We supply floor-care appliances to a large retail chain, which sells them under its own label and reopens our price every year. For next season it wants a robot vacuum and mop with a self-emptying dock.

1. Volume: 60,000 sets a year. Cost: at most €110 a set ex works, moulds apart. We must be able to re-source bought parts at each price round.
2. It vacuums carpet and hard floors and wipes hard floors, in dark rooms too. Suction at the fan: at least 4,000 Pa.
3. It passes under furniture 110 mm off the floor, turns on the spot between chair legs 370 mm apart and crosses door sills of 15 mm.
4. One charge lasts 3.3 hours.
5. It holds at least 280 ml of dust and 180 ml of water; allow 0.4 kg for both.
6. It must not drive down stairs.
7. The dock charges the robot and empties it into our stocked 4-litre bag (collar 44 x 56 x 2 mm, hole 24 mm), even if the robot parks 5 mm off centre.
8. Dock size: at most 300 mm wide, 220 deep and 300 high, without its cord. The whole set weighs at most 6 kg.
9. Supply: 230 V, European two-pin outlet without earth, 830 W rated input. With the dock open for a new bag, a child's finger (5.6 mm probe) must not reach a fan or live parts.
10. Owners clean the main brush without tools. A repairer changes the battery with a screwdriver.

The maker is a contract appliance factory with its own toolroom, presses, moulding, die casting, painting and electronics lines. Its suppliers cover turned and headed parts, springs, extrusions, rubber, foam, textiles, glass and motors.

## Design

**What the brief comes down to**

The full robot is taken at 2.9 + 0.4 = 3.3 kg, or 32 N. At worst the two drive wheels carry all of it, 16 N each. At 0.3 m/s a knock brings 0.5 x 3.3 x 0.3² = 0.15 J. In the dock, the load is the emptying vacuum of 20 kPa.

**1. A round body that turns about its own middle**

The drive wheels stand on the middle line, 230 mm apart, so the robot turns inside its own circle of 331 mm. A square nose of the same width would clean corners better, but its corners lie √(165² + 165²) = 233 mm out and sweep 467 mm. The chair legs allow 370. A side brush reaches past the rim instead.

**2. A lidar turret that ends 98 mm above the floor**

A camera would save the turret, but needs light. The beam passes 85.5 mm above the floor, over the 83 mm rear rim. The cap stands on four posts, which leave about 330 degrees free. A slip ring would see 300 x 60 x 3.3 = 59,000 turns per charge, so power crosses between two coils and data by infrared. A belt drives the head at 5:1. The head needs about 4 mN m, or 0.8 at the motor, and runs on a 6804 bearing.

**3. Battery ahead, bin behind**

The pack lies 79 mm ahead of the axle and partly balances the bin and tank. A full load still brings the centre of mass back to about the axle. A small tail roller, 2 mm off the floor and 152 behind the axle, therefore limits rocking to 0.8 degrees.

**4. Drive wheels on swinging arms**

- Each wheel is 68 mm across and runs at 80 rpm, 0.28 m/s. A 370-size brushed motor drives it through 12:48, 12:50 and 12:44, or 61:1. Two stages would need 7.8:1 each: a 94-tooth wheel of module 0.8 is 75 mm across, larger than the drive wheel.
- With 5 N on the nose, a 30-degree ramp and friction of 0.2 ask for about 4.4 N, or 0.075 N m a wheel. The drive is rated at 0.2, with 0.8 at peak. The tyre slips first: 16 N x 0.8 x 0.034 m = 0.44 N m.
- The wheel overhangs its inner bush by 10 mm, and the bushes stand 12 apart. The inner bush carries 16 x 22 / 12 = 29 N, or 1.2 MPa on 5 x 5 mm.
- The motor's sleeve is also the arm's pivot. The arm is 56 mm long and drops 27 degrees, 25 mm at the wheel. A spring of 10 to 12 N, 26 mm above the pivot, gives about 5 N at the tyre. The robot's weight exceeds that, so on flat floor the arms rest on their stops.

**5. A floating roller head**

The roller is 36 mm across and runs at 1,050 rpm. The head hangs on an axis 54 mm ahead of it and moves 1.9 mm down and 4.7 up, so that blades and lip follow the floor. Drag of 2.8 N at 18 mm radius needs 0.05 N m. A 385-size motor gives that through 7.6:1 with 6.6 mN m. Ball bearings carry both ends. The guard snaps off, and the roller tilts out without tools.

The side brush needs 0.03 N m at 140 rpm. Its flat motor runs through 43:1 and supplies 0.7 mN m for this, against 10 at stall. At 12 V its 5,600 rpm would give only 131 rpm at the brush. The 14.4 V pack makes up the rest, but not when it is nearly flat; a sweeping test at 12 V must show whether the gearing has to change.

**6. Air, dust and water**

- The fan is a bought brushless blower. A 60 mm impeller at 30,000 rpm has a tip speed of 94 m/s. Density times speed squared is 10,600 Pa, so the rated 5,000 is credible.
- The dust chamber runs straight from the front inlet to a rear flap, so the dock's air sweeps its whole length. The tank lies beside it. The chamber's side is a door that carries the filter.
- Two spinning mop pads would need at least one more motor and gearbox. The cost aim rules them out. A sprung plate presses the cloth down with an estimated 3.3 N, and a small pump wets it through four outlets.

**7. A dock that empties through the robot's back**

A port in the belly needs a ramp. Reaching only 150 mm under the robot, it would make the dock 318 mm deep; 220 is allowed. The port is therefore in the rear wall, and a flared rubber lip meets it. Sprung contacts press on plates high on the rear rim.

The turbine is a mains unit of 800 W; at 24 V it would draw 33 A. A 30 W supply feeds everything else. The bag lies above the turbine and is changed from the top. The chamber has 3 mm walls and a ribbed floor and lid. Its flat long walls, 122 mm high, have no ribs; their bending at 20 kPa is still to be worked out, and may call for some. A grille of 3.5 mm slots covers the turbine's inlet, and the mains boards stand in a lidded well.

**8. Bought parts and leads**

Standard brushed motors, bearings 684, 688 and 6804, and 18650 cells can be re-sourced at each price round. Modules plug into the edge of one main board. Leads to the pump, the beacon receiver and the rear contacts cross above the wheel carriers, clear of the wheels, and silicone hoses join tank, pump and water rail.

**Making**

- Skins, bin and mechanism cases: moulded ABS, mostly 2 to 2.4 mm thick, which keeps the mass down. Tall walls have about 0.6 degrees of draft, and tall screw posts are cored.
- Chassis and bottom cover: PC-ABS V0. Dock base, lower shell and mains lid: ABS V0. Dock front: dark PC V0, which passes the homing beams.
- Gears: precision moulded, acetal against PA6 in the wheel and roller trains. Gates stay off the thrust faces.
- Roller tube, dock riser and nozzle liner: sawn from extruded ABS tube, which saves three moulds.
- Tyres, brush hub and roller blades: overmoulded.
- Nozzle, bellows and turbine mounts: pressed EPDM. Flat seals and foams: die-cut.
- Axles: cold-headed and knurled. Contacts and leaf spring: stamped.

**Assembly and service**

1. Build wheel arms, roller module, brush gearbox, air box, lidar and bin separately.
2. Weld the water rail to the chassis. Fit sensors, pump, switches and leaf spring.
3. Screw in brush gearbox, air box and dust duct.
4. Lay in the arms, hook their springs and screw down the carriers.
5. From below, fit roller module, battery, caster and bottom cover.
6. Fit bellows, lidar and main board, then bumper, bin, upper shell, front panel and lid.
7. Add side brush and mop.
8. Build the dock up from its base. All wiring is finished before the mains lid and shells go on.

Four screws free the bottom cover and the battery. The cover also holds up the caster and the roller head's pins, so the caster and the head's front end come loose with it.

**Check against the brief**

1. Volume: 60,000 sets a year suit moulds and presses. Cost: not costed; a priced parts list must be held against the €110 before release. Brushed motors, sawn tubes, a passive mop and gears shared by both wheels serve it. Re-sourcing: served by the standard parts; second sources for the blower, turbine, laser ranger and coils are still to be found.
2. Dark rooms: met by lidar. Suction: 5,000 Pa by the blower's rating; to be tested in the robot. So are pick-up from carpet and hard floors, and wiping.
3. Height: met, 98 mm under 110. Turning: met, 331 mm between legs 370 apart; only the soft side brush reaches further, and it bends. Sills: missed. The bumper's edge is at 11.5 mm, so the robot turns away from anything higher. Whether it climbs 11 is to be tested: at a square edge the tyres need a friction of 25 / 23 = 1.1, so their tread blocks must hook on. Raising that edge alone would let a sill strike the bottom cover, at 12, unfelt. The whole body must therefore rise by 5 mm, to 103, and drive wheels, caster, tail roller, roller head, side brush, mop and dock must follow. At 15 mm the tyres would need 28 / 19 = 1.5, and wheels large enough to bring that back to 1.1, 93 mm across, would stick out of the deck; the tyres must get coarser tread blocks, tested on such a sill.
4. Run time: missed. 14.4 V x 3.2 Ah = 46 Wh allows 14 W on average. The fan alone takes 45 W at full power, so 3.3 hours could be reached only at low suction. Even there the roller's 0.05 N m x 110 rad/s = 5.5 W takes about 11 W from the pack, at half efficiency, and leaves 3 for all else. The pack must double to eight cells, about 0.2 kg more, in a well that reaches one cell's width further forward, where brush gearbox, speaker and four screw posts must make room. Its 92 Wh allow 28 W, 17 of them beside the roller; a run at low suction must show whether that lasts 3.3 hours. The buyer should say whether low suction will do, as at full power the fan alone would need 45 x 3.3 = 149 Wh.
5. Capacity: met, 325 ml of dust for 280 and 205 ml of water for 180.
6. Stairs: to be tested. The front sensors look 19 mm ahead of the trailing caster, but only 7 just after reversing, while it still points forward. The robot must stop within that. None looks rearward, so the controller lets it reverse only over floor that it has just crossed. Set down by hand near a stair, it knows no such floor, and even a turn on the spot swings a wheel back by up to 124 mm. It therefore first creeps 150 mm straight ahead, 26 more than that turn needs; if an edge or an obstacle stops it sooner, it stays put and calls for help. After reversing, too, it creeps until the caster has swung round. None of the changes in points 3 and 4 is in the model below yet; they and the test of these driving rules hold up its release.
7. Off-centre parking: to be tested. The lip takes 7 mm. The charging plates slant with the round wall, so 5 mm off centre shifts them by 5 x 0.46 = 2.3 mm toward one contact and away from the other. A robot in the middle presses both contacts in by 3 mm. At 5 mm off centre one therefore still touches by 3 - 2.3 = 0.7 mm, and the other goes in by 5.3 of its 6 mm. With 1 mm less reach, the first would fall about 0.3 mm short. It touches about 1 mm from its plate's edge, so this must be tried with the robot slightly askew as well. Complete emptying is to be tested too. The bag's collar fits its rails, 44.2 mm wide with a 2.1 mm slot, and its hole the 24 mm outlet. The bag has only about 3.7 litres clear of the ribs, so a trial must show whether it bulges between them to its full 4; if not, the chamber must grow.
8. Dock: met, 270 mm wide over its finger lips, 196 deep from contacts to cord bush, 270 high; 300, 220 and 300 are allowed. Mass: to be weighed, as the estimate of 5.4 kg becomes 5.6 with the larger pack and leaves only 0.4.
9. Supply: met, 800 + 30 = 830 W on a two-core cord. Charging takes only about 0.7 A x 16.6 V = 12 W of the 30, which leaves room for the supply's own losses. Finger safety: met, with 3.5 mm slots against the 5.6 mm probe and closed mains parts.
10. Service: met. The brush comes out by hand once its guard is unsnapped; the battery takes four screws and has no plug to undo, only spring contacts.

Other weak spots: a fully dropped wheel presses with only 3 to 4 N by estimate, so grip in hollows is poor and the wheel springs must become stronger. The mop cannot lift clear of carpet and must be taken off first; the buyer has yet to say whether this will do, or the plate needs a lifting drive.

design.py (build123d, millimetres) builds the pieces and their assembly, and ends with product, the parts list, where each made piece names the folder of its shop programs. Its other words: bodies: what moves as one, the first standing still; joins: how the copies of a body hold; joints: a tree, each at 0 in the pose drawn; stops: copies that meet at the end of a range; couples: gears, screws, belts and cables; followers: pushed along until they touch; rolls: how it runs on the floor; springs: their two ends; cables: drawn only; order: each copy with the way it comes from, and how far; show: about six seconds of the product at work; along: threaded on before the wire is fixed; bends: pressed aside as the other moves; limbs: a latch, tab or flap that bends as part of its piece; yearly: how many are made in a year; spec: the ratings, loads, sizes and flows of such a product; drives: what moves each axis; tools: tool points with their payload. Part 1 of 5:

FILE: design.py
"""Round lidar robot vacuum and mop, with its self-emptying dock. The robot faces -y; its left side is +x."""

import functools
import math

from build123d import *


# Moulding
WALL = 2
THICK = 2.4  # outer walls and tall ribs
DRAFT = 1
DEEP = 0.6  # draft of tall walls
SHUT = 3.5  # lean of an edge along which the mould's halves meet
ROOT, RIB_ROOT = 1, 0.6  # radii of the inside corners at walls, and at ribs and posts
OUT = 230  # side openings are cut out to here
BOSS, PILOT, CLEAR = 6, 2.3, 3.2  # for 2.9 thread-forming screws
SMALL_BOSS, SMALL_PILOT, SMALL_CLEAR = 4.8, 1.7, 2.4  # for 2.2 thread-forming screws
PILOT_DEPTH = 10.5
TIGHT, PIN_TIGHT = 0.06, 0.03  # interference of a press fit in plastic, and that of a thin pin
PEG, GLUED = 2, 0.08  # locating pegs, and the play of a glued seat
PEG_TIGHT = 0.05  # interference of the moulded pegs that alone hold a switch or a sensor
PIN, PIN_BORE = 2, 2.1  # gear pins
PIN_SLOT = 0.6  # of two pins or pegs, the second stands in a slot that is so much longer
GATE_R, GATE_ROOM, THRUST = 3.1, 0.6, 4  # a gear's gate lies so far from its pin, outside the land that the gear runs against, over a groove so deep
BARB_SET = 0.3  # a barb lies so far down the ramp of its catch
LAND = 2.8  # the straight part of a press seat; the rest is drafted, and leads the part in

# Robot: skin
BODY_R = 165
BELLY, FLOOR = 14, 16  # underside and top of the chassis floor
CEILING, DECK, TOP = 74, 76, 78
PANEL_R, DECK_R = 152, 150
RIM_TOP, RIM_START = 83, 7
TURRET = (0, -12)
TURRET_R, TURRET_RING_R, TURRET_TOP = 36.5, 39.6, 98
SCAN_Z = (79, 89)
BUMPER_TOP, BUMPER_FOOT, STRIP_FOOT = 77, 19, 11.5
BUMPER_END, BUMPER_TRAVEL = 2, 3.5
SHELL_RETURN, BUMPER_RETURN = 158.4, 162  # inner edges of the end walls, at their feet
BUMPER_LEDGE = 71.7
STEP = 0.7  # depth of the styling step and of the side fields
STEP_FLANK, STEP_VIEW = ((39.2, 23), (49, 68)), 44  # where the step starts and ends its climb, by angle from the nose and height, and the middle of the climb
WINDOW = (90, 26)
WINDOW_Z = 40
BUTTONS, BUTTON_SIZE = (0, -113), (46, 22)
KEY_X, KEY_TOP, KEY_TRAVEL, BUTTON_PEG_X = 11, 66.85, 0.45, 42
VENT_Y, VENT_Z = range(58, 107, 6), (33, 48, 63)
LID_AXIS, LID_OPEN, LID_BAR = (159, 78.5), 95, 2.4
LID_FLATS, LID_FITTED = 1.9, 40  # across the flats of the hinge bars, and the angle at which the lid slips onto them
TONGUE_X = (6, 20)
LID_MAGNETS, MAGNET_GAP = [(70, 4), (-70, 4)], 0.4  # two pairs hold the lid, and so the bin, with about 6 N when the robot is turned over
PORT, PORT_FACE = (-18, 18, 18.6, 36), 34  # the dust port, and half the width of the face round it
PLATE_X, PLATE_Z, PLATE_SIZE = 69, 72, (14, 18)  # charging plates
STRIP_T = 0.4
BRUSH_RELIEF = (27, 66)  # the strip is cut back over the side brush, between these angles from the nose

# Robot: drive wheels
WHEEL_R, WHEEL_W, TREAD_BLOCKS = 34, 18, 20
ARM_X = 125.5  # the motor's seat
WHEEL_STAGES = [(0.5, 12, 48), (0.6, 12, 50), (0.8, 12, 44)]  # module, pinion, wheel
WHEEL_DROP = 27
CASE_DEPTH, PIN_FLOOR = 13.4, 0.4
ARM_EARS = [(18, 18.6), (18, -18.6), (78.6, 0)]
SPRING_EYE, SPRING_PEG = (4.6, 26), (137.4, 44)
FIN_R = 27
WELL_X, WELL_Y = (100.6, 103), (-76, 40.4)
OUTER_SADDLE_X = (141.2, 143.8)
CARRIER_Z = 69
CARRIER_SCREWS = [(112, -82.6), (131, -77), (108, 47), (126, 47)]
DROP_SWITCH = (113, -36.7, 54)
AXLE_D, AXLE_SEAT, AXLE_TIP = 5, 4.5, 4  # the gear's seat is knurled to 4.75, and so passes the wheel and the inner bush
MOTOR_SCREW = 8.5

# Robot: caster
CASTER, CASTER_TRAIL, CASTER_R, CASTER_W = (0, -135.5), 6, 10, 18
END_PLAY = 0.5  # at each end of the caster's roller and the tail roller, which have a gate mark on one
CASTER_HUB = 30.4  # top of the fork's hub
RUNNER, RUNNER_SOLE, RUNNER_X, RUNNER_Z = (1.5, 31), 5, 19, 4.5  # a runner at each side of the caster lifts the nose onto a sill
TAIL, TAIL_R, TAIL_W = (152, 8), 6, 12  # a roller 2 off the floor, which lets the robot rock back by 0.8 degrees at most

# Robot: roller
ROLLER_Y, ROLLER_R, ROLLER_HALF = -14, 18, 75
ROLLER_STAGES = [(0.8, 12, 42), (0.8, 12, 26)]
ROLLER_LEAN = 72  # of the gear train, from the floor
ROLLER_TWIST, TUFT_PITCH, TUFT_SWEEP = 45, 6, 0.5  # the bristles reach so far below the floor
CHEEK_X = (78.4, 82.4)
MOUTH_Z = 8
FLOAT_AXIS, FLOAT_DROP, FLOAT_LIFT = (-68, 18), 2, 5
RAMP_Y, SKID_Z = (-54, -38), 0.6  # the guard's ramp for sills, and the soles of its skids
ROLLER_SQUARE, SOCKET_LAND, SOCKET_PLAY, DRIVE_BOSS = 5.6, 4, 0.2, 19
ROLLER_EARS = [(-14.4, 0), (38, 16.4), (38, -16.4)]
ROLLER_FEET = [(30, 25), (20, -24)]
ROLLER_MOTOR_SCREW = 8
SPOUT, SPOUT_Z, SPOUT_END = (48, 16), 35, 14
BOOT_SEAT, BOOT_FLANGE, BEAD_SQUEEZE = 30.4, 10, 0.4
GUARD_HOOK_X = 50

# Robot: side brush
BRUSH, BRUSH_R, BRUSH_SPREAD, BRUSH_ARM = (-94, -100), 77, 60, 44  # the tips reach 5.5 past the robot's side
BRUSH_STAGES = [(0.5, 12, 42)] * 3
BRUSH_TOP, BRUSH_SKEW, BRUSH_SQUARE = 31, -15, 4.1  # the motor's seat, the lie of the gearbox, and its square output
BRUSH_FEET = [(-20.5, -1.5), (59, -1.5)]

# Robot: lidar, inside
HOOD_R, LIDAR_Z, PLATTER_Z, BELT_Z = 31.5, 56, 69.6, 63.8
LIDAR_MOTOR = (-32, -36)
BELT_D = (11, 55)
LIDAR_SCREWS = [(-54, -43), (30, -43), (-38, 33), (38, 33)]
TURRET_SCREWS = [(x, y) for x in (-35.5, 35.5) for y in (-27.7, 27.7)]
INDEX_TEETH = 15

# Robot: bin, tank, air and water
BIN_FRONT, BIN_BACK, BIN_TOP, BIN_LIFT = 32, 140, 69.5, 70
DOOR_SEAT, TANK_X, TANK_BACK = -34, (33, 90), 110  # the dust chamber, 325 ml, runs from the inlet to the dust port; the tank beside it holds 205 ml
DOOR_X, DOOR_AXIS, DOOR_EARS = (-54.5, -35), (-31, 73.5), (39.6, 132.4)
DOORWAY = (38, 134, 20.5, 65.5)
LATCH_X, LATCH_Z, LATCH_T, LATCH_BARB, LATCH_ROOT, LATCH_OPEN = -27, 28, 1.5, 0.6, -40.6, 4
FILTER_Y, FILTER_Z, FILTER_WALL, GRILLE, SPONGE, PLEATS = (41, 131), (28, 66), 2.6, 1.6, 4, 11.6
INLET, INLET_Z = (44, 13), 36.5
OUTLET, OUTLET_Z = (30, 14), 28.5
FLAP_STUD, FLAP_SEAT = 10, BIN_BACK - 1.6  # the studs stand so far above the middle of their window
HANDLE_X, HANDLE_AXIS, HANDLE_HALF = 24, (76, 73.5), 45
FILL, VENT, VALVE = (68, 52), (44, 46), (80, 100)
AIR_FACE, AIR_FOOT, AIR_TOP = -57.5, 26, 48
AIR_SCREWS = [(-70, 36), (-90, 125.5)]
FAN, FAN_Z, FAN_R, FAN_TURN, FAN_EAR_R, FAN_EARS, FAN_MOUTH = (-94, 85), 49.7, 34, -12, 38, (74, 190, 312), (-34, -23)
SPUR_FRONT, SPUR_HALF, SPUR_TOP, SPUR_SCREWS = 142.4, 21.6, 45, [(27, 152), (-27, 152)]  # the duct from the bin to the dust port
RECEIVER, PUMP, PUMP_PORTS = (0, 157), (113, 74), 10
HOSE, SPIGOT = 4, 3.2  # silicone hose 2.5 x 4, and the ports that it is stretched over
BIN_RIBS_Y, BIN_PLAY = (44, 86), 0.1  # the filter's gasket presses the bin against two ribs of its well
BIN_GATE = (32, 80)  # under the bin's partition, over a dimple in the chassis floor
BIN_MAGNET, BIN_SWITCH, MOP_MAGNET, HALL_SIZE = (-29.5, 45), (-42.4, 45), (-88, 54), (6, 10)
RAIL_Y, NIPPLE_X, OUTLETS = 56, 100, {-66: 1.8, -22: 1.2, 22: 1.2, 66: 1.8}
MOP_R, MOP_FRONT, MOP_HOOK, MOP_RAMP = 158, 45, (128, 78), 140
MOP_DROP, MOP_LIFT, MOP_FLOOR, MOP_GUIDES = 2, 1.5, 6, [(52, 128), (-52, 128)]
MOP_SPRINGS, MOP_SPRING = [(100, 72), (-100, 72), (0, 132)], (6.4, 0.4, BELLY - MOP_FLOOR)  # outside, wire, fitted length; with the plate's weight they press the cloth down with 3.3 N

# Robot: chassis fittings
BATTERY, BATTERY_Y, BATTERY_ROOF, BATTERY_SOCKET = (135, 21, 38), -79, 54, (12, 6)
FRONT_RIBS = {0: -132, 27: -126, 45: -118, 62: -110}  # how far each reaches
BOARD_Z, BOARD_OUTLINE = 60, (-78, 78, -121, -64)
BOARD_SCREWS = [(-60, BATTERY_Y), (60, BATTERY_Y), (0, -103), (62, -110)]
SOCKETS = {  # the middle of each mouth, on the main board's edge
    **{name: (x, BOARD_OUTLINE[3]) for name, x in (("right wheel", -67), ("fan", -51.5), ("lidar", -10), ("roller", 32), ("battery", 46), ("left wheel", 67))},
    **{name: (x, BOARD_OUTLINE[2]) for name, x in (("right front", -63.5), ("brush", -54), ("obstacle", 0), ("left front", 63.5))},
    **{name: (BOARD_OUTLINE[0], y) for name, y in (("Hall switches", -78.6), ("charge", -88.4), ("wall", -96.3), ("right drop", -104.2), ("right cliff", -112.1))},
    **{name: (BOARD_OUTLINE[1], y) for name, y in (("receiver", -82), ("pump", -90.5), ("left drop", -97.8), ("left cliff", -105.7), ("speaker", -113.6))},
}
SHELL_SCREWS = [(s * x, y) for x, y in ((27, -128), (92, -76)) for s in (1, -1)]
SHELL_TOWERS, TOWER_TOP = [(70, 131), (-70, 131)], 65  # screwed from below
COVER_SCREWS = [(s * x, y) for x, y in ((68, -60), (14, -99)) for s in (1, -1)]
BUMPER_POSTS = [(s * x, y) for x, y in ((45, -141), (148.6, -18)) for s in (1, -1)]
BUMP_SWITCH_Y = -128.7
CLIFF_R, CLIFF_ANGLES, CLIFF_SIZE = 151, (11, -11, 54, -54), (16, 8)
EYE_SCREWS, EYE_Y, EYE_Z = [(13, -137.5), (-13, -137.5)], (-154, -142.5), 46
WALL_SENSOR = (-151, 28)
SPEAKER, SPEAKER_D = (81, -110), 23
PANEL_HOOKS = [(s * x, y, way) for x, y, way in ((45, -125, -1), (62, -50, 1)) for s in (1, -1)]
PANEL_CATCH = 66
LEAF_T, LEAF_Y, LEAF_Z, LEAF_ARM, LEAF_BEND, LEAF_ROOT, LEAF_W, LEAF_R = 0.5, -149, 54, 45.4, 4, 9, 8, 2
LEAF_PEG_Y, LEAF_HEEL = -129.5, -126
SWITCH_HOLES, SWITCH_T, SWITCH_HINGE = 3.25, 5.8, (-5.4, 5.3)

# Dock, about its own middle
DOCK_Y, DOCKED = 282, 26.5  # where it stands, and how far the robot has yet to reverse
DOCK_W, DOCK_D, DOCK_CORNER = 260, 168, 30
DOCK_DRAFT = 0.55
DOCK_FOOT, DOCK_BASE, FASCIA_TOP, DOCK_SEAM, DOCK_RIM, DOCK_TOP = 2.2, 4.7, 119.5, 132, 257, 269.5
FIELD = (-95, 95, 58, 114)
CONTACT_X, CONTACT_Z, CONTACT_TRAVEL = 72, 81, 6
PLUNGER, PLUNGER_Y, TIP_SIZE = (9, 17), (-108.6, -80), (7.4, 15)
LAMP_Z = 125.5
HOLE_D, HOLE_PITCH, HOLE_COUNT, HOLE_CENTRE = 3, (7.2, 7.6), (14, 10), (6, 64)
LIP, LID_FIELD = (64, 5), (11.5, 0.4)  # the finger lips; the sunk field of the lid: its inset and depth
BEACON_Y, BEACON_SIZE, BEACON_SCREW_X, CONTACT_LEAD, GUIDE_HOLE = -72.5, (166, 26), 52, 6.3, 4.4
BEAMS, BEAM_DROP, MASK_SIZE, MASK_PEG_X = (-8, 0, 8), 8, (34, 9, 6.4), 19.5
BEACON_SOCKETS = {"supply": (28, -7), "relay": (38, -7), "bag": (36, 6), "indicator": (0, 7), "left contact": (-62, 6), "right contact": (62, 6)}
FASCIA_LUG = (46, -76)
TONGUE_Y, TONGUE_Z, BACKING_RIBS = (-80.3, -78.5), (117.4, 122.4), (20, 58, 92)  # the panel's top edge is held between the shell's wall and its ribs
NOZZLE, NOZZLE_Z, LINER_WALL, NOZZLE_LIP = (42, 24), 28.6, 1.5, 10
NOZZLE_PLAY, NOZZLE_SQUEEZE = 7, 0.8
SHELL_GATE = (-10, 24)  # on the lower shell's roof, under a dimple in the upper shell
RISER, RISER_W, RISER_Z = (-104, -46), 30, (43.4, 205)
DUCT = (-119.5, 24, -61.5, -30.5)
DUCT_SCREWS = [(x, -69.5) for x in (-95, -62, -30)] + [(x, -22.5) for x in (-88, -42, 5)]
DOCK_POSTS = [(-108, 56), (112, 58), (108, -52), (-108, -6)]
DOCK_FEET = [(x, y) for x in (-78, 78) for y in (-75, 75)]
TURBINE, TURBINE_Z = (52, 24), (20, 124)
SUPPLY, SUPPLY_HOLES, RELAY, RELAY_HOLES, MODULE_Z = (-52, 44), (69.9, 44.5), (-48, 1), 38, 14
CORD = (-86, 34)
MAINS_WELL, MAINS_WALL, MAINS_TOP, MAINS_SCREWS = (-97.6, -8, -14.4, 81.2), 3, 52, [(-80, -4), (-22, 74.6)]  # shuts the 230 V boards off from the exhaust
MOTOR_LEADS, LOW_LEADS = 14, (-64, -19)  # where the leads leave the well
BAG_INLET_Z, BAG_SENSOR, SIGHT_D, LAMP_SEAT = 222, (-36, -73.5), 8, -74.8
GUARD_SLOT, GUARD_PITCH = 3.5, 5.3  # a child's finger, 5.6 across, does not pass
BAG_WALL, FLOOR_RIB, LID_RIB = 3, 11, 14  # the bag chamber bears the turbine's 20 kPa
FLOOR_RIBS_X, LID_RIBS_X = (-80, -50, -20, 6, 12, 92, 98), range(-96, 97, 32)

# Worked out
SHIFT, BACKLASH = 0.35, 0.12  # profile shift of pinions, and play in modules


def shaft_places(stages):
    """Distance of each shaft of a gear train from its motor."""
    return [sum(m * (a + b) / 2 for m, a, b in stages[:k]) for k in range(len(stages) + 1)]


def ratio(stages):
    return math.prod(b / a for _, a, b in stages)


def polar(radius, angle, about=(0, 0)):
    return about[0] + radius * math.cos(math.radians(angle)), about[1] + radius * math.sin(math.radians(angle))


def lean(height, angle=DEEP):
    return height * math.tan(math.radians(angle))


def moved_by(spots, by):
    return [(x + by[0], y + by[1]) for x, y in spots]


WHEEL_SHAFTS, ROLLER_SHAFTS, BRUSH_SHAFTS = map(shaft_places, (WHEEL_STAGES, ROLLER_STAGES, BRUSH_STAGES))
ARM = WHEEL_SHAFTS[-1]
ROLLER_MOTOR = polar(ROLLER_SHAFTS[-1], 180 - ROLLER_LEAN, (ROLLER_Y, ROLLER_R))
FAN_SCREWS = [polar(FAN_EAR_R, a + FAN_TURN, FAN) for a in FAN_EARS]
CLIFFS = [Rot(0, 0, a) * Pos(0, -CLIFF_R) for a in CLIFF_ANGLES]
FILTER_SIZE = (FILTER_Y[1] - FILTER_Y[0], FILTER_Z[1] - FILTER_Z[0])
SUPPLY_SCREWS = moved_by([(a * SUPPLY_HOLES[0] / 2, b * SUPPLY_HOLES[1] / 2) for a in (1, -1) for b in (1, -1)], SUPPLY)
RELAY_SCREWS = moved_by([(s * RELAY_HOLES / 2, 0) for s in (1, -1)], RELAY)
SIDES = (1, -1)  # left, right
BAG_FLOOR = DOCK_SEAM + BAG_WALL
LINER = (NOZZLE[0] - 2 * WALL, NOZZLE[1] - 2 * WALL)
BATTERY_PLUG = (SOCKETS["battery"][0], BATTERY_Y)
FASCIA_LUGS = [(s * FASCIA_LUG[0], FASCIA_LUG[1]) for s in SIDES]

# Frames of the gearboxes: the motor's seat at the origin, its shaft along z, the train along x
ARMS = [Plane((s * ARM_X, -ARM, WHEEL_R), x_dir=(0, 1, 0), z_dir=(s, 0, 0)).location for s in SIDES]
ROLLER_BOX = Plane((CHEEK_X[1], *ROLLER_MOTOR), x_dir=(0, *polar(1, -ROLLER_LEAN)), z_dir=(1, 0, 0)).location
BRUSH_BOX = Pos(*BRUSH, BRUSH_TOP) * Rot(0, 0, BRUSH_SKEW) * Pos(BRUSH_SHAFTS[-1], 0) * Rot(0, 180, 0)


def facing(x, y, z, way=1, tilt=0):
    """A frame whose z points rearward (way 1) or forward (way -1), tilted up by tilt; its y is up."""
    level, rise = polar(1, tilt)
    return Plane((x, y, z), x_dir=(-way, 0, 0), z_dir=(0, way * level, rise)).location


def point(place, x=0, y=0, z=0):
    return [round(v, 3) for v in (place * Pos(x, y, z)).position]


BRUSH_SCREWS = [point(BRUSH_BOX, *spot)[:2] for spot in BRUSH_FEET]
CHEEK_SCREWS = [point(ROLLER_BOX, *spot)[1:] for spot in ROLLER_FEET]


# ---------------------------------------------------------------- sketches and features


def rect(x0, x1, y0, y1, r=0):
    with BuildSketch() as outline:
        with Locations(((x0 + x1) / 2, (y0 + y1) / 2)):
            RectangleRounded(abs(x1 - x0), abs(y1 - y0), r) if r else Rectangle(abs(x1 - x0), abs(y1 - y0))
    return outline.sketch


def tiles(size, spots=((0, 0),), r=0, grow=0):
    """A rectangle of that size about each spot."""
    w, h = size[0] + 2 * grow, size[1] + 2 * grow
    with BuildSketch() as outline:
        with Locations(*spots):
            RectangleRounded(w, h, r) if r else Rectangle(w, h)
    return outline.sketch


def discs(d, spots=((0, 0),)):
    with BuildSketch() as outline:
        with Locations(*[tuple(spot) for spot in spots]):
            Circle(d / 2)
    return outline.sketch


def slots(length, width, spots, angle=0):
    with BuildSketch() as outline:
        with Locations(*spots):
            SlotOverall(length, width, rotation=angle)
    return outline.sketch


def poly(points, r=0):
    with BuildSketch() as outline:
        Polygon(*points, align=None)
        if r:
            fillet(outline.vertices(), r)
    return outline.sketch


def grown(sketch, by):
    with BuildSketch() as outline:
        add(sketch)
        offset(amount=by, kind=Kind.INTERSECTION)
    return outline.sketch


def wrap(circles, grow=0):
    """The outline drawn tight round circles (x, radius) that lie along x."""
    circles = [(x, r + grow) for x, r in circles]
    runs = []
    for (x0, r0), (x1, r1) in zip(circles, circles[1:]):
        angle = math.degrees(math.acos((r0 - r1) / (x1 - x0)))
        runs.append((polar(r0, angle, (x0, 0)), polar(r1, angle, (x1, 0))))
    (first, first_r), (last, last_r) = circles[0], circles[-1]
    with BuildSketch() as outline:
        with BuildLine():
            for s in SIDES:
                for a, b in runs:
                    Line((a[0], s * a[1]), (b[0], s * b[1]))
                for (_, a), (b, _), (_, r) in zip(runs, runs[1:], circles[1:]):
                    RadiusArc((a[0], s * a[1]), (b[0], s * b[1]), s * r)
            for (x, y), tip in ((runs[0][0], first - first_r), (runs[-1][1], last + last_r)):
                ThreePointArc((x, y), (tip, 0), (x, -y))
        make_face()
    return outline.sketch


def gear(module, teeth, shift):
    """Involute teeth at 20 degrees. A pinion has a tooth on +x, a wheel a gap on -x."""
    pressure = math.radians(20)
    pitch_r = module * teeth / 2
    base_r, tip_r, root_r = pitch_r * math.cos(pressure), pitch_r + module * (0.95 + shift), pitch_r - module * (1.25 - shift)

    def half_tooth(r):
        roll = math.acos(min(1, base_r / r))
        at_pitch = (math.pi / 2 + 2 * shift * math.tan(pressure) - BACKLASH) / teeth
        return math.degrees(at_pitch + math.tan(pressure) - pressure - math.tan(roll) + roll)

    flank = [root_r, (root_r + tip_r) / 2, tip_r]
    middles = [(k + 0.5 * (shift < 0)) * 360 / teeth for k in range(teeth)]
    edges = []
    for a in middles:
        rising, falling = ([polar(r, a + s * half_tooth(r)) for r in flank] for s in (-1, 1))
        onward = polar(root_r, a + 360 / teeth - half_tooth(root_r))
        edges += [Edge.make_three_point_arc(*rising), Edge.make_line(rising[2], falling[2]), Edge.make_three_point_arc(*falling[::-1]), Edge.make_line(falling[0], onward)]
    return Face(Wire(edges))


def pinion(stage):
    return gear(stage[0], stage[1], SHIFT)


def spur(stage):
    return gear(stage[0], stage[2], -SHIFT)


def prism(outline, start, end, taper=DRAFT, along="Z"):
    """The outline, true at start, drawn to end; its sides lean in by taper. Outlines along X are (y, z), along Y (x, z)."""
    plane, way = {"X": (Plane.YZ, 1), "Y": (Plane.XZ, -1), "Z": (Plane.XY, 1)}[along]
    solids = []
    for face in outline.faces():
        solid = Solid.extrude(face, (0, 0, way * (end - start)))
        if taper:
            sides = [f for f in solid.faces() if abs(f.normal_at().Z) < 0.5]
            solid = solid.draft(sides, Plane((0, 0, 0), z_dir=(0, 0, way * (end - start))), taper)
        solids.append(solid.moved(plane.offset(way * start).location))
    return solids


def turned(profile):
    """A solid of revolution about z from (radius, z) points."""
    return Solid.revolve(Face(Wire.make_polygon([(r, 0, z) for r, z in profile])), 360, Axis.Z).rotate(Axis.Z, 90)


def pad(outline, start, end, taper=DRAFT, along="Z"):
    add(prism(outline, start, end, taper, along))


def pocket(outline, start, end, taper=DRAFT, along="Z"):
    cut(prism(outline, start, end, taper, along))


def bore(d, spots, start, end, along="Z"):
    pocket(discs(d, spots), start, end, 0, along)


def cut(tools):
    add(tools, mode=Mode.SUBTRACT)


def keep(tools):
    add(tools, mode=Mode.INTERSECT)


def roots(part, level, way=1):
    """The inside corners in which walls stand on the floor at that level (way 1), or hang from it (way -1)."""
    floors = [face for face in part.faces().filter_by(Plane.XY) if abs(face.center().Z - level) < 0.01 and face.normal_at().Z * way > 0]
    walls = {edge for face in part.faces() if (face.center().Z - level) * way > 0.01 for edge in face.edges()}
    return ShapeList(edge for floor in floors for edge in floor.edges() if edge in walls)


def inside_corners(part):
    """The edges at which the part fills three quarters of the room."""
    def filled(edge):
        around = Plane(edge @ 0.5, z_dir=edge % 0.5)
        return sum(part.solid().is_inside(around.from_local_coords(polar(0.1, a))) for a in range(20, 360, 45))

    return [edge for edge in part.edges() if filled(edge) > 4]


def blended(solid, radius=ROOT):
    return solid.fillet(radius, inside_corners(solid))


def webbed(outline, foot, top, radius=ROOT, taper=DEEP):
    """Tall walls, ribs and bosses that are rounded into each other where they meet."""
    return [blended(solid, radius) for solid in prism(outline, foot, top, taper)]


def rooted(solids, level, radius=ROOT, way=1, where=lambda edge: True, within=None):
    """Walls, ribs or posts with their roots rounded onto a floor at that level, where there is room and within its outline."""
    floor = prism(discs(2 * OUT), level, level - way * 2 * WALL, 0)[0]
    body = floor.fuse(*solids).solid()
    walls = body.fillet(radius, roots(body, level, way).filter_by(where)).cut(floor).solids()
    return [solid for wall in walls for solid in (wall & prism(within, level, level + way * OUT, 0)[0] if within else wall).solids()]


def room_of(outline, mouth, floor, taper=DRAFT, radius=ROOT):
    """Pockets whose floors are rounded into their walls."""
    return [solid.fillet(radius, solid.edges().group_by(Axis.Z)[-1 if floor > mouth else 0]) for solid in prism(outline, mouth, floor, taper)]


def seat(d, spots, mouth, floor, play=-TIGHT, straight=LAND):
    """Takes a part of diameter d, pressed in unless it has play."""
    land = floor + math.copysign(straight, mouth - floor)
    cut(prism(discs(d + play, spots), floor, land, 0) + prism(discs(d + play, spots), land, mouth, -DRAFT))


def bosses(spots, foot, top, d=BOSS, pilot=PILOT, root=0):
    stems = prism(discs(d, spots), top, foot, -DRAFT)
    add(rooted(stems, foot, root) if root else stems)
    pocket(discs(pilot, spots), top, foot, DEEP)


def posts(spots, back, top, pilot=PILOT, hollow=5, wall=1.6, floor=None, within=None):
    """Tall screw posts, cored from the back of the wall that they stand on, and rounded onto its face at the level floor."""
    way = 1 if top > back else -1
    shoulder = top - way * PILOT_DEPTH
    stems = prism(discs(hollow + 2 * wall, spots), shoulder, back + way * 0.5, -DEEP)
    add((rooted(stems, floor, RIB_ROOT, way, within=within) if floor else stems) + prism(discs(BOSS, spots), top, shoulder, -DRAFT))
    cut(prism(discs(hollow, spots), shoulder - way * wall, back, -DEEP) + prism(discs(pilot, spots), top, shoulder, DEEP))


def countersinks(spots, face, through):
    """Holes for 2.9 countersunk screws."""
    way = 1 if through > face else -1
    hole = turned([(0, face), (2.85, face), (2.85, face + way * 0.3), (CLEAR / 2, face + way * 1.55), (CLEAR / 2, through), (0, through)])
    cut([Pos(*spot) * hole for spot in spots])


def hook(root, catch, tip, width=8, thickness=1.3, cored=False):
    """A snap hook that stands along z with its face on y = 0 and its barb toward +y. A barb that is cored through a window is narrower than its stem, so that the steel can lean."""
    way = 1 if tip > root else -1
    barb = catch - way * BARB_SET
    side = poly([(-0.2, root), (-0.1, barb), (0.6, barb), (0.6, barb + way * 0.5), (-0.2, tip), (0.1 - thickness, tip), (-0.2 - thickness, root)])
    whole = prism(side, -width, width, 0, "X")[0] & prism(tiles((width, 10)), root, tip)[0]
    flanks = [rect(s * (width / 2 - 1), s * width, -0.1, 2) for s in SIDES]
    return whole.cut(*(prism(flank, barb, tip + way, 0)[0] for flank in flanks)) if cored else whole


def ramp(root, catch, width):
    """Bevels a hook's catch at 45 degrees, so that a pull of 9 N lets it go."""
    way = 1 if catch > root else -1
    return prism(poly([(0.65 + BARB_SET, catch), (-0.3, catch), (-0.3, catch - way * (0.95 + BARB_SET))]), -width / 2, width / 2, 0, "X")[0]


def cone(radius, foot, top, taper=DEEP):
    return prism(discs(2 * radius), foot, top, taper)[0]


# ---------------------------------------------------------------- robot: skin


def bin_outline(grow=0):
    x0, x1, x2, y0, y1, y2 = DOOR_SEAT - 1 - grow, TANK_X[0] + grow, TANK_X[1] + grow, BIN_FRONT - grow, TANK_BACK + grow, BIN_BACK + grow
    return poly([(x0, y0), (x2, y0), (x2, y1), (x1, y1), (x1, y2), (x0, y2)], 3)


def button_outline(grow=0):
    return slots(BUTTON_SIZE[0] + 2 * grow, BUTTON_SIZE[1] + 2 * grow, [BUTTONS])


def hook_places():
    return [Pos(x, y) * Rot(0, 0, 0 if way > 0 else 180) for x, y, way in PANEL_HOOKS]


def shell_side_cuts(side):
    """The shallow field in the rear wall's side, with its vent slots."""
    field = prism(rect(15, 114, 20, 76, 5), side * OUT, side * 100, DEEP, "X")[0] - cone(BODY_R - STEP, BELLY, RIM_TOP)
    vents = [solid for y in VENT_Y for solid in prism(tiles((2.4, 11), [(y, z) for z in VENT_Z], 1.1), side * (math.sqrt(160**2 - y**2) - 2), side * OUT, -DEEP, "X")]
    sight = prism(tiles((11, 4), [(WALL_SENSOR[1], 24)], 1), -157.5, -OUT, -DEEP, "X") if side < 0 else []  # wall sensor's slot
    return [field, *vents, *sight]


def plate_places():
    """The charging plates on the rear wall: x across, y up, z outward."""
    angle, radius = math.degrees(math.asin(PLATE_X / BODY_R)), BODY_R - lean(PLATE_Z - BELLY)
    return [Rot(0, 0, -s * angle) * facing(0, radius, PLATE_Z, 1, DEEP) for s in SIDES]


def shell_rear_cuts():
    """Slots for the tabs of the charging plates, the beacon receiver's window and the notch for the dust port's face."""
    reach = PLATE_SIZE[1] / 2 - 0.6
    tabs = tiles((6.6, 1.2), [(s * (PLATE_X - 0.7), PLATE_Z + t * reach) for s in SIDES for t in SIDES])
    notch = rect(-PORT_FACE - 0.2, PORT_FACE + 0.2, BELLY - 1, SPUR_TOP + 0.2)
    return prism(tabs, 144.8, OUT, 0, "Y") + prism(tiles((18, 5), [(0, SPUR_TOP + 6.5)], 2), 160.6, OUT, -DRAFT, "Y") + prism(notch, 157.6, OUT, -DRAFT, "Y")


def shell_body():
    return blended(turned([(0, BELLY), (BODY_R, BELLY), (BODY_R - lean(81 - BELLY), 81), (162.8, RIM_TOP), (158, RIM_TOP), (153.8, DECK), (0, DECK)]))


def hinge_troughs():
    return prism(rect(TONGUE_X[0] - 0.2, TONGUE_X[1] + 0.2, 152.4, OUT) + rect(0.2 - TONGUE_X[0], -TONGUE_X[1] - 0.2, 152.4, OUT), LID_AXIS[1] - 2.9, RIM_TOP, -DRAFT)


def under_hinge_bars():
    return [prism(rect(s * (TONGUE_X[0] - 0.2), s * (TONGUE_X[1] + 0.2), LID_AXIS[0] - LID_BAR / 2, LID_AXIS[0] + LID_BAR / 2), LID_AXIS[1], CEILING - 1, -1.2)[0] for s in SIDES]


def between_ends(edge, foot, top, y0, y1):
    """The room between the inner edges of two end walls."""
    reach = edge - lean(top - foot, SHUT)
    return prism(poly([(-edge, foot), (edge, foot), (reach, top), (-reach, top)]), y0, y1, 0, "Y")[0]


def end_walls(edge, face, beyond, foot, top):
    """Close the two ends of a half ring on its inside, and widen toward the top."""
    return prism(rect(-OUT, OUT, face, beyond), foot, top, -DEEP)[0].cut(between_ends(edge, foot, top, -OUT, OUT)).solids()


def rear_half():
    return prism(rect(-OUT, OUT, RIM_START, OUT), BELLY, RIM_TOP + 1, DEEP)[0]


def make_upper_shell():
    inner = BODY_R - 2.2
    with BuildPart() as shell:
        add(shell_body())
        keep(rear_half())
        room = turned([(0, BELLY), (inner, BELLY), (inner - lean(80.2 - BELLY), 80.2), (161.4, 81), (159.1, 81), (154.9, CEILING), (0, CEILING)])
        cut(room.cut(*end_walls(SHELL_RETURN, RIM_START + 2.2, -20, BELLY, RIM_TOP)))
        pad(discs(2 * DECK_R) - rect(-OUT, OUT, -OUT, 1 - DECK_R), CEILING, DECK, 0)  # with a flat for the gate
        # Openings for the bin, the turret and the buttons
        door = rect(DOOR_X[0] - 0.8, DOOR_SEAT, FILTER_Y[0] - 3.6, FILTER_Y[1] + 3.6, 2) + rect(LATCH_ROOT - 2.6, LATCH_X + 5, BIN_FRONT - 0.6, BIN_BACK + 2.4, 2)
        pocket(bin_outline(0.6) + door + discs(2 * TURRET_RING_R + 0.6, [TURRET]) + button_outline(0.4), CEILING, DECK, 0)
        # Cups for the lid's magnets
        cup = DECK - 3 - MAGNET_GAP
        add(prism(discs(12, LID_MAGNETS), CEILING, cup - 1.4) + prism(discs(8, LID_MAGNETS), cup - 1.4, cup - 4.4))
        cut(prism(discs(8.6, LID_MAGNETS), DECK, cup) + prism(discs(5 + GLUED, LID_MAGNETS), cup, cup - 3, 0))
        pad(discs(3, moved_by([(s * BUTTON_PEG_X, 0) for s in SIDES], BUTTONS)), CEILING, CEILING - 3, 0)
        bosses(SHELL_TOWERS, CEILING, TOWER_TOP)
        # Catches for the front panel
        add([place * prism(rect(-5, 5, 0.05, 1.8), CEILING, PANEL_CATCH)[0] for place in hook_places()])
        cut([place * tool for place in hook_places() for tool in (prism(rect(-4.6, 4.6, -2.6, 0.05), CEILING, DECK, 0)[0], ramp(DECK, PANEL_CATCH, 11))])
        # Hinge troughs in the rim, each with a bar across it
        add([prism(rect(s * (TONGUE_X[0] - WALL), s * (TONGUE_X[1] + WALL), 152.6, 163), CEILING, 81.5, 0)[0] & shell_body() for s in SIDES])
        cut(hinge_troughs() + under_hinge_bars())
        for s in SIDES:
            pocket(rect(s * (TONGUE_X[0] - 0.3), s * (TONGUE_X[1] + 0.3), 149, LID_AXIS[0]), CEILING, DECK + ROOT, 0)
            pad(Pos(*LID_AXIS) * Rot(0, 0, -LID_FITTED) * (discs(LID_BAR) & tiles((4, LID_FLATS))), s * (TONGUE_X[0] - 1), s * (TONGUE_X[1] + 1), 0, "X")
        cut(shell_side_cuts(1) + shell_side_cuts(-1) + shell_rear_cuts())
        countersinks(SHELL_SCREWS + moved_by(TURRET_SCREWS, TURRET), DECK, CEILING)
    return shell.part


def top_disc():
    with BuildPart() as disc:
        pad(discs(2 * PANEL_R), DECK, TOP, 0)
        fillet(disc.edges().sort_by(Axis.Z)[-1], 1)
        cut(Pos(*TURRET) * turned([(0, DECK), (TURRET_RING_R + 0.5, DECK), (TURRET_RING_R + 0.5, TOP - 0.8), (TURRET_RING_R + 5, TOP), (0, TOP)]))
    return disc.part


def make_front_panel():
    with BuildPart() as panel:
        add(top_disc())
        pocket(rect(-OUT, OUT, TURRET[1] - 0.25, OUT) + button_outline(0.3), DECK, TOP, 0)
        add([place * hook(DECK, PANEL_CATCH, PANEL_CATCH - 3) for place in hook_places()])
    return panel.part


def lid_hook_mouth(side):
    """Passes only the bar's flats. A slit makes the lower jaw a spring: pushed past its stop with 2 N, the lid comes off before its tongues yield."""
    (y, z), half = LID_AXIS, LID_FLATS / 2 + 0.05
    mouth = discs(LID_BAR + 0.2, [LID_AXIS]) + rect(y, y + 5, z - half, z + half) + rect(y + 1.4, y + 5, DECK - 1, z) + slots(7, 1.5, [polar(3.5, 225, LID_AXIS)], 45)
    return prism(mouth, side * (TONGUE_X[0] - 1), side * OUT, 0, "X")


def make_lid():
    hinge_y, hinge_z = LID_AXIS
    with BuildPart() as lid:
        add(top_disc())
        pocket(rect(-OUT, OUT, -OUT, TURRET[1] + 0.25), DECK, TOP, 0)
        tongue = poly([(149, DECK), (hinge_y, DECK), (hinge_y + 2.5, hinge_z), (hinge_y + 2.5, RIM_TOP), (157.3, RIM_TOP), (154.3, TOP), (149, TOP)]) + discs(5, [LID_AXIS])
        keel = poly([(150.8, DECK + 0.6), (152.6, 71.2), (154.7, 71.2), (160.2, 76.7)])
        for s in SIDES:  # hinge hooks that stop the lid on their heels; they lie flush in the rim
            side = prism(tongue + keel, s * (TONGUE_X[0] - 1), s * (TONGUE_X[1] + 1), 0, "X")[0]
            add([side & prism(rect(s * TONGUE_X[0], s * TONGUE_X[1], 140, 170), DECK, end)[0] for end in (RIM_TOP, 70)])
            cut(lid_hook_mouth(s))
        pad(discs(7.6, LID_MAGNETS) - discs(5 + GLUED, LID_MAGNETS), DECK, DECK - 3, 0)
    return lid.part


def turret_window(along, way):
    half = 27.4 if along == "Y" else 20.1
    return prism(rect(-half, half, *SCAN_Z, 0.5), way * 17, way * 70, -DRAFT, along)


def make_turret_cap():
    foot = 68
    with BuildPart() as cap:
        add(turned([(37.7, foot), (TURRET_RING_R + 0.15, foot), (TURRET_RING_R, TOP - 0.6), (TURRET_RING_R - 0.6, TOP), (TURRET_R + 0.15, TOP), (TURRET_R - 0.1, TURRET_TOP - 1.6),
                    (TURRET_R - 0.7, TURRET_TOP - 0.7), (TURRET_R - 2.4, TURRET_TOP), (TURRET_R - 3.6, TURRET_TOP), (TURRET_R - 4.4, TURRET_TOP - 0.3),
                    (0, TURRET_TOP - 0.3), (0, TURRET_TOP - 2.2), (31.8, TURRET_TOP - 2.2), (33, TURRET_TOP - 3.2), (33.3, DECK), (37.55, DECK)]))
        for x, y in TURRET_SCREWS:  # ears under the deck
            angle = math.degrees(math.atan2(y, x))
            pad(Rot(0, 0, angle) * rect(38.5, 44, -1, 1) + discs(BOSS, [(x, y)]), foot, CEILING)
        pad(discs(BOSS, TURRET_SCREWS), foot, foot - 1.5, 0)
        bore(PILOT, TURRET_SCREWS, foot - 1.5, CEILING)
        cut([solid for along in "XY" for way in SIDES for solid in turret_window(along, way)])
    return cap.part


def make_button():
    """One half of the pair, on a flexure that is pegged under the deck."""
    foot = CEILING - WALL
    face = slots(*BUTTON_SIZE, [(0, 0)]) & rect(0.3, 30, -20, 20)
    with BuildPart() as button:
        pad(face, foot, TOP + 0.2)
        chamfer(button.edges().group_by(Axis.Z)[-1], 0.3)
        cut(room_of(grown(face, -1.4), foot, TOP - 1.4, radius=RIB_ROOT))
        pad(rect(22, BUTTON_PEG_X, -3, 3), foot, foot + 1.2, 0)
        pad(discs(8, [(BUTTON_PEG_X, 0)]), foot, CEILING, 0)
        bore(3 + GLUED, [(BUTTON_PEG_X, 0)], foot, CEILING)
        pad(discs(2.8, [(KEY_X, 0)]), TOP - 1.4, KEY_TOP)
    return button.part


def window_outline(grow=0):
    return tiles(WINDOW, [(0, WINDOW_Z)], 6 + grow, grow)


def bumper_opening():
    return prism(window_outline(0.1), -150, -OUT, 0, "Y")


def bumper_skin(inset):
    return cone(BODY_R - inset, BUMPER_FOOT, BUMPER_TOP + 1)


def front_half():
    return prism(rect(-OUT, OUT, -OUT, BUMPER_END), BUMPER_FOOT, BUMPER_TOP + 1, DEEP)[0]


def bumper_step():
    """The styling step: low across the nose, up each flank and along the top. Its edge is cut square to the skin in the middle of each flank."""
    with BuildSketch() as side:
        corners = [(BODY_R * math.sin(math.radians(angle - STEP_VIEW)), z) for angle, z in STEP_FLANK]
        (_, low), (_, high) = corners
        Polygon(*corners, (OUT, high), (OUT, 90), (-OUT, 90), (-OUT, low), align=None)
        for corner, radius in zip(corners, (14, 8)):
            fillet(side.vertices().sort_by_distance((*corner, 0))[0], radius)
    left = (Rot(0, 0, STEP_VIEW) * prism(side.sketch, -OUT, 0, 0, "Y")[0]) & prism(rect(0, OUT, -OUT, OUT), 0, 90, 0)[0]
    return left.fuse(left.mirror(Plane.YZ))


def make_bumper():
    outer, inner = BODY_R - lean(74.5 - BUMPER_FOOT), BODY_R - THICK
    ledge_top = BUMPER_LEDGE + WALL
    with BuildPart() as bumper:
        add(blended(turned([(BODY_R, BUMPER_FOOT), (outer, 74.5), (163.4, 76.3), (162.2, BUMPER_TOP), (159.5, BUMPER_TOP), (155.6, ledge_top), (142, ledge_top), (142, BUMPER_LEDGE),
                            (156.3, BUMPER_LEDGE), (160.2, 75), (161.2, 75), (inner - lean(73.8 - BUMPER_FOOT), 73.8), (inner, BUMPER_FOOT)]), RIB_ROOT))
        add([wall & bumper_skin(THICK / 2) for wall in end_walls(BUMPER_RETURN, BUMPER_END - 1.6, 20, BUMPER_FOOT, 75.4)])
        keep(front_half())
        ends = prism(rect(-OUT, OUT, -2, 20), BUMPER_FOOT + 4, 90, -DRAFT)
        cut(bumper_step().fuse(*ends) - bumper_skin(STEP))
        cut(bumper_opening())
        posts(BUMPER_POSTS, ledge_top, FLOOR + 0.2, SMALL_PILOT, floor=BUMPER_LEDGE)
    return bumper.part


def make_window():
    with BuildPart() as window:
        add(prism(window_outline(), -140, -OUT, 0, "Y")[0] & (bumper_skin(STEP) - bumper_skin(THICK + 0.5)))
        add(prism(window_outline(2.5), -140, -OUT, 0, "Y")[0] & (bumper_skin(THICK) - bumper_skin(THICK + 1.2)))  # welding flange
    return window.part


def make_bumper_strip():
    top = STRIP_FOOT + WALL
    with BuildPart() as strip:
        add(blended(turned([(157.5, STRIP_FOOT), (BODY_R + 0.3, STRIP_FOOT), (BODY_R + 0.15, BUMPER_FOOT - 0.6), (BODY_R - 0.5, BUMPER_FOOT), (163.1, BUMPER_FOOT), (162.95, top), (157.5, top)])))
        keep(prism(poly([(-OUT, STRIP_FOOT), (-9, STRIP_FOOT), (-9, top), (-2, BUMPER_FOOT), (-OUT, BUMPER_FOOT)]), -OUT, OUT, 0, "X"))
        pocket(poly([(0, 0), *(polar(OUT, -90 - a) for a in BRUSH_RELIEF)]), STRIP_FOOT, BELLY, 0)
        for x, y in BUMPER_POSTS:  # tabs and guide spigots
            angle = math.degrees(math.atan2(y, x))
            pad(Rot(0, 0, angle) * rect(math.hypot(x, y) - 5.5, 162, -5.5, 5.5, 3), STRIP_FOOT, top, 0)
        pad(discs(7, BUMPER_POSTS), top, FLOOR + 0.2, 0)
        bore(42, moved_by([CASTER], (0, -BUMPER_TRAVEL)), STRIP_FOOT, top)  # clears the caster's ring
        bore(4.6, BUMPER_POSTS, STRIP_FOOT, BELLY + 0.2)
        bore(SMALL_CLEAR, BUMPER_POSTS, BELLY, FLOOR + 0.2)
    return strip.part

def make_leaf_spring():
    """Returns the bumper."""
    web = LEAF_Z + LEAF_T + LEAF_R
    with BuildPart() as leaf:
        with BuildSketch(Plane.XY.offset(web + 1)):
            with BuildLine():
                tip = polar(LEAF_ARM, -LEAF_BEND, (LEAF_ROOT, LEAF_Y - LEAF_T / 2))
                FilletPolyline((-tip[0], tip[1]), (-LEAF_ROOT, LEAF_Y - LEAF_T / 2), (LEAF_ROOT, LEAF_Y - LEAF_T / 2), tip, radius=10)
            trace(line_width=LEAF_T)
        extrude(amount=LEAF_W)
        corner = [(LEAF_Y + LEAF_R, web)]
        heel = (discs(2 * (LEAF_R + LEAF_T), corner) - discs(2 * LEAF_R, corner)) & rect(-160, corner[0][0], 40, web)
        pad(heel + rect(corner[0][0], LEAF_HEEL, LEAF_Z, LEAF_Z + LEAF_T) + rect(LEAF_Y - LEAF_T, LEAF_Y, web, web + 1), -6, 6, 0, "X")
        bore(SMALL_CLEAR, [CASTER, (0, LEAF_PEG_Y)], LEAF_Z, LEAF_Z + LEAF_T)
    return leaf.part


def contact_clip(size, leg, tab):
    """A plated strip with a tab bent back at each end; its back lies on z = 0."""
    half, r = size[1] / 2, 2 * STRIP_T
    with BuildPart() as clip:
        pad(rect(-half, half, -20, STRIP_T, r + STRIP_T) - rect(STRIP_T - half, half - STRIP_T, -22, 0, r), -size[0] / 2, size[0] / 2, 0, "X")
        keep(prism(tiles((size[0], size[1] - 8 * STRIP_T)) + tiles((tab, size[1] + 2)), -leg, STRIP_T, 0))
    return clip.part


PLATE_CLIP = (PLATE_SIZE, 5, 5)
TIP_CLIP = (TIP_SIZE[::-1], 3, TIP_SIZE[1])  # bent along its upright edges, so that a round corner meets the robot's plate over 6 of its height


def make_charging_plate():
    return contact_clip(*PLATE_CLIP)


# ---------------------------------------------------------------- robot: chassis


def mop_latches():
    return [Pos(s * (MOP_HOOK[0] + 0.1), MOP_HOOK[1]) * Rot(0, 0, -90 * s) for s in SIDES]


def sump_outline(grow=0):
    return rect(VALVE[0] - 6 - grow, 113 + grow, VALVE[1] - 7 - grow, VALVE[1] + 7 + grow, 2 + grow)


def float_notches(side):
    """The notch for a pin of the roller's float, and the slot for its cheek."""
    y, z = FLOAT_AXIS
    notch = prism(rect(side * 74.2, side * 86.6, y - 1.55, y + 1.55), z + 1.55, BELLY, -DRAFT)
    return notch + prism(rect(side * (CHEEK_X[0] - 0.25), side * (CHEEK_X[1] + 0.25), y - 5, -40), BELLY, 30, -SHUT)


def make_chassis():
    float_y, float_z = FLOAT_AXIS
    floor = discs(314) + (discs(324.8) & rect(-OUT, OUT, RIM_START + 3, OUT))
    with BuildPart() as chassis:
        pad(floor, BELLY, FLOOR, 0)
        # Rear rim, and the walls that carry the bumper; at the end of its travel it lands on their ribs
        rim = (discs(324.4) - discs(320.4)) & (rect(-OUT, -24, 40, OUT) + rect(24, OUT, 40, OUT))
        add(rooted(prism(rim, FLOOR, FLOOR + 5), FLOOR, where=lambda edge: edge.center().length < 162))
        for s in SIDES:
            sector = poly([(0, 0), polar(200, -90 + s * 31), polar(200, -90 + s * 47)])
            ribs = [Rot(0, 0, -90 + s * a) * rect(153, BODY_R - THICK - polar(BUMPER_TRAVEL, a)[0], -1.3, 1.3) for a in (34, 39, 44)]
            wall = prism((discs(308.4) - discs(302.8)) & sector, BELLY, BUMPER_LEDGE - 0.2, DEEP)
            add(rooted(wall, FLOOR, RIB_ROOT) + webbed(((discs(308.3) - discs(303)) & sector) + ribs, BELLY, BUMPER_LEDGE - 0.2))
        # Bin well
        well = bin_outline(3.2) - bin_outline(0.2) - rect(-OUT, SPUR_HALF + 3, 60, OUT) - rect(-OUT, -30, 0, OUT) + rect(-46, -29, BIN_FRONT - 3.2, BIN_FRONT - 0.2)
        add(rooted(prism(well, FLOOR, CEILING - 0.2, DEEP), FLOOR, 0.8))
        crest = TANK_X[1] - lean(BIN_TOP - FLOOR) + BIN_PLAY
        pad(tiles((THICK, 3), [(crest + THICK / 2, y) for y in BIN_RIBS_Y]), FLOOR, CEILING - 0.2, DEEP)
        pocket(discs(7, [BIN_GATE]), FLOOR, FLOOR - GATE_ROOM, 0)
        # The boot's flange stands in a gap of the well, behind a sill and two jambs
        gap, sill = SPOUT[0] / 2 + BOOT_FLANGE - 0.5, SPOUT_Z - SPOUT[1] / 2 - BOOT_FLANGE
        pocket(rect(-gap, gap, 20, 40), sill, CEILING, -DEEP)
        pad(rect(-gap, gap, BOOT_SEAT - 2.2, BOOT_SEAT), FLOOR, sill + THICK, 0)
        for s in SIDES:
            pad(rect(s * (gap - 2.1), s * (gap + 3), BOOT_SEAT - 2.2, BOOT_SEAT), FLOOR, 2 * SPOUT_Z - sill, DEEP)
        # Wheel wells with the saddles of the arms, and the spring pegs
        for s in SIDES:
            walls = rect(s * WELL_X[0], s * WELL_X[1], *WELL_Y) + rect(s * WELL_X[0], s * 123, WELL_Y[0], WELL_Y[0] + THICK) + rect(s * WELL_X[0], s * 121, WELL_Y[1] - THICK, WELL_Y[1])
            add(rooted(prism(walls, FLOOR, WHEEL_R, DEEP), FLOOR, where=lambda edge: not (abs(edge.center().X) > WELL_X[1] - 0.1 and WELL_Y[0] + 3 < edge.center().Y < WELL_Y[1] - 0.1)))
            pad(rect(s * OUTER_SADDLE_X[0], s * OUTER_SADDLE_X[1], -ARM - 6.5, -ARM + 6.5), FLOOR, WHEEL_R, DEEP)
            saddles(s)
            x, y, hook_z = s * SPRING_PEG[0], SPRING_PEG[1], WHEEL_R + SPRING_EYE[1] - 1
            braces = rect(x - 1.2, x + 1.2, y, y + 11) + rect(s * 127, s * 143, y - 1.2, y + 1.2)
            add(rooted(webbed(braces, FLOOR, hook_z, WALL) + prism(discs(4.9, [(x, y)]), FLOOR, hook_z, DEEP), FLOOR, RIB_ROOT) + prism(discs(3.9, [(x, y)]), hook_z, CEILING - 0.2, DEEP))
            pocket(rect(s * WELL_X[1], s * 125, -42, WELL_Y[1] - THICK) + rect(s * 124.5, s * 143.3, -48, 30) + rect(s * 124.5, s * OUTER_SADDLE_X[0], -58, -47), BELLY, FLOOR, 0)
        # Ribs that tie the caster's well and the front posts to the battery well
        ribs = [rect(x - 1.2, x + 1.2, BATTERY_Y - 11.6, y) for x, y in FRONT_RIBS.items()] + [rect(0, BOARD_SCREWS[3][0], BOARD_SCREWS[3][1] - 1.2, BOARD_SCREWS[3][1] + 1.2)]
        ends = rect(-4, BOARD_SCREWS[3][0] + 4, BATTERY_Y - 13, BATTERY_Y - 11.4) + discs(8.6, [BOARD_SCREWS[3], SHELL_SCREWS[0]])
        add(rooted(webbed(ends + ribs, FLOOR, 48), FLOOR, RIB_ROOT))
        # Battery well, open below, with the pack's socket in its roof
        room = tiles((BATTERY[0] + 6, BATTERY[1] + 1.2), [(0, BATTERY_Y)], 2)
        add(rooted(prism(grown(room, WALL), FLOOR, BATTERY_ROOF + WALL, DEEP), FLOOR))
        cut(room_of(room, BELLY, BATTERY_ROOF, DEEP)[0].cut(*prism(tiles((6, 1.6), [(s * (BATTERY[0] / 2 + 3.5), BATTERY_Y) for s in SIDES]), BELLY, BATTERY_ROOF, -DEEP)))
        pocket(tiles(BATTERY_SOCKET, [BATTERY_PLUG], grow=GLUED), BATTERY_ROOF, BATTERY_ROOF + WALL, 0)
        # Caster well, with the stem's socket and the leaf spring's seat on its roof
        add(rooted(prism(discs(42.4, [CASTER]), FLOOR, 27), FLOOR, within=floor))
        cut(room_of(discs(38.4, [CASTER]), BELLY, 25))
        pad(discs(8.6, [CASTER]) + rect(-1.8, 1.8, CASTER[1], LEAF_PEG_Y + 2), 27, LEAF_Z, DEEP)
        pad(discs(2.3, [(0, LEAF_PEG_Y)]), LEAF_Z, LEAF_Z + 2, 0)
        pad(discs(12.6, [CASTER]), 27, CASTER_HUB + WALL)
        pocket(discs(8.9, [CASTER]), 25, CASTER_HUB + 0.1)
        bore(4.2, [CASTER], CASTER_HUB, 44.5)
        bore(SMALL_PILOT, [CASTER], 46, LEAF_Z)
        # Roller opening, and the notches for the float's pins
        for s in SIDES:
            pad(rect(s * 72.8, s * 88.4, float_y - 3.6, float_y + 3.6), FLOOR, float_z + 3.6)
            cut(float_notches(s))
        pocket(rect(-85, WELL_X[0] - 0.4, -41, 16) + rect(76, 88, -48, -40) + rect(-85, -77, -48, -40), BELLY, FLOOR + ROOT, 0)
        # Water: the sump for the tank's elbow, the pump's socket and the rail's nipple
        pad(sump_outline(), BELLY, 9)
        pocket(tiles((8, 10), [VALVE], grow=GLUED), 10.8, FLOOR, 0)
        pocket(rect(VALVE[0], 111, VALVE[1] - 3.2, VALVE[1] + 3.2), 10.8, FLOOR, -DRAFT)
        pocket(rect(TANK_X[1] - 5, TANK_X[1] + 6, VALVE[1] - 5.1, VALVE[1] + 5.1), FLOOR, CEILING, -DEEP)
        add(rooted(prism(discs(24.2, [PUMP]), FLOOR, FLOOR + 12, DEEP), FLOOR, RIB_ROOT))
        pocket(discs(20.4, [PUMP]), FLOOR, FLOOR + 12, -DEEP)
        add(Pos(NIPPLE_X, RAIL_Y) * turned([(0, FLOOR), (SPIGOT / 2 + 0.3, FLOOR), (SPIGOT / 2 + 0.15, FLOOR + 6.6), (SPIGOT / 2 - 0.3, FLOOR + 8), (0, FLOOR + 8)]))
        pad(rail_outline(5.2), BELLY, BELLY - 0.5, 0)  # locates the water rail for welding
        bore(1.4, [(NIPPLE_X, RAIL_Y)], BELLY - 0.5, FLOOR + 8)
        # Sensor pockets and switch pegs
        for place in CLIFFS:
            pad(place * (tiles(CLIFF_SIZE, r=1, grow=1.4) - tiles(CLIFF_SIZE, grow=-TIGHT / 2)), FLOOR, FLOOR + 3, 0)
            pocket(place * tiles(CLIFF_SIZE, r=1, grow=-1.5), BELLY, FLOOR, 0)
        pad(tiles(HALL_SIZE, [BIN_SWITCH, MOP_MAGNET], 1.6, 1.3) - tiles(HALL_SIZE, [BIN_SWITCH, MOP_MAGNET], 0.8, -TIGHT / 2), FLOOR, FLOOR + 3, 0)
        pegs = [(x + s * SWITCH_HOLES, BUMP_SWITCH_Y) for x, _ in BUMPER_POSTS[:2] for s in SIDES] + moved_by([(0, 5), (0, -5)], WALL_SENSOR)
        pad(discs(PEG + PEG_TIGHT, pegs), FLOOR, FLOOR + 4.5, 0)
        holes = tiles((TAIL_W + 7, 2 * TAIL_R + 1), [(0, TAIL[0])], 1) + discs(13.6, [BRUSH]) + tiles((2.8, 9.4), [(s * (MOP_HOOK[0] - 1.35), MOP_HOOK[1]) for s in SIDES])
        guides, length = moved_by(BUMPER_POSTS, (0, BUMPER_TRAVEL / 2 + 0.15)), 7.4 + BUMPER_TRAVEL  # the front two are wide, so that the bumper can skew
        pocket(holes + tiles((10.4, length), guides[:2], 3.7) + slots(length, 7.4, guides[2:], 90), BELLY, FLOOR + ROOT, 0)
        cut([place * ramp(BELLY, FLOOR, 9.4) for place in mop_latches()])
        pad(discs(MOP_SPRING[0] - 2 * MOP_SPRING[1], MOP_SPRINGS) - discs(3, MOP_SPRINGS), BELLY, BELLY - 2.5, 0)  # the mop's springs grip these spigots
        bore(6.3, MOP_GUIDES, BELLY, FLOOR)
        countersinks(SPUR_SCREWS, BELLY, FLOOR)
        # The speaker's seat and grille
        pad(discs(SPEAKER_D + 3.2, [SPEAKER]) - discs(SPEAKER_D + GLUED, [SPEAKER]), FLOOR, FLOOR + 2.6, 0)
        bore(2.6, [SPEAKER] + [polar(r, 360 * k / count, SPEAKER) for r, count in ((4, 6), (8, 12)) for k in range(count)], BELLY, FLOOR)
        # Screw posts
        posts(SHELL_SCREWS, BELLY, CEILING, floor=FLOOR)
        add(rooted(prism(discs(9.6, SHELL_TOWERS), TOWER_TOP, FLOOR, -DEEP), FLOOR, RIB_ROOT))
        cut(prism(discs(6.4, SHELL_TOWERS), TOWER_TOP - WALL, BELLY, -DEEP) + prism(discs(CLEAR, SHELL_TOWERS), TOWER_TOP - WALL, TOWER_TOP, 0))
        posts([(s * x, y) for x, y in CARRIER_SCREWS for s in SIDES], BELLY, CARRIER_Z, floor=FLOOR, within=floor)
        posts(moved_by(LIDAR_SCREWS, TURRET), BELLY, LIDAR_Z, floor=FLOOR)
        posts(AIR_SCREWS, BELLY, AIR_TOP - WALL, floor=FLOOR)
        posts(EYE_SCREWS, 25, EYE_Z)
        posts(BOARD_SCREWS[2:], BELLY, BOARD_Z, SMALL_PILOT, floor=FLOOR)
        bosses(BOARD_SCREWS[:2], BATTERY_ROOF + WALL, BOARD_Z, SMALL_BOSS, SMALL_PILOT)
        bore(SMALL_PILOT, BOARD_SCREWS[:2], BATTERY_ROOF, BATTERY_ROOF + WALL)
        bosses(BRUSH_SCREWS, FLOOR, BRUSH_TOP - WALL)
        add(rooted(prism(discs(BOSS, COVER_SCREWS), 24.5, FLOOR, -DRAFT), FLOOR, RIB_ROOT))
        bore(PILOT, COVER_SCREWS, BELLY, 23)
    return chassis.part
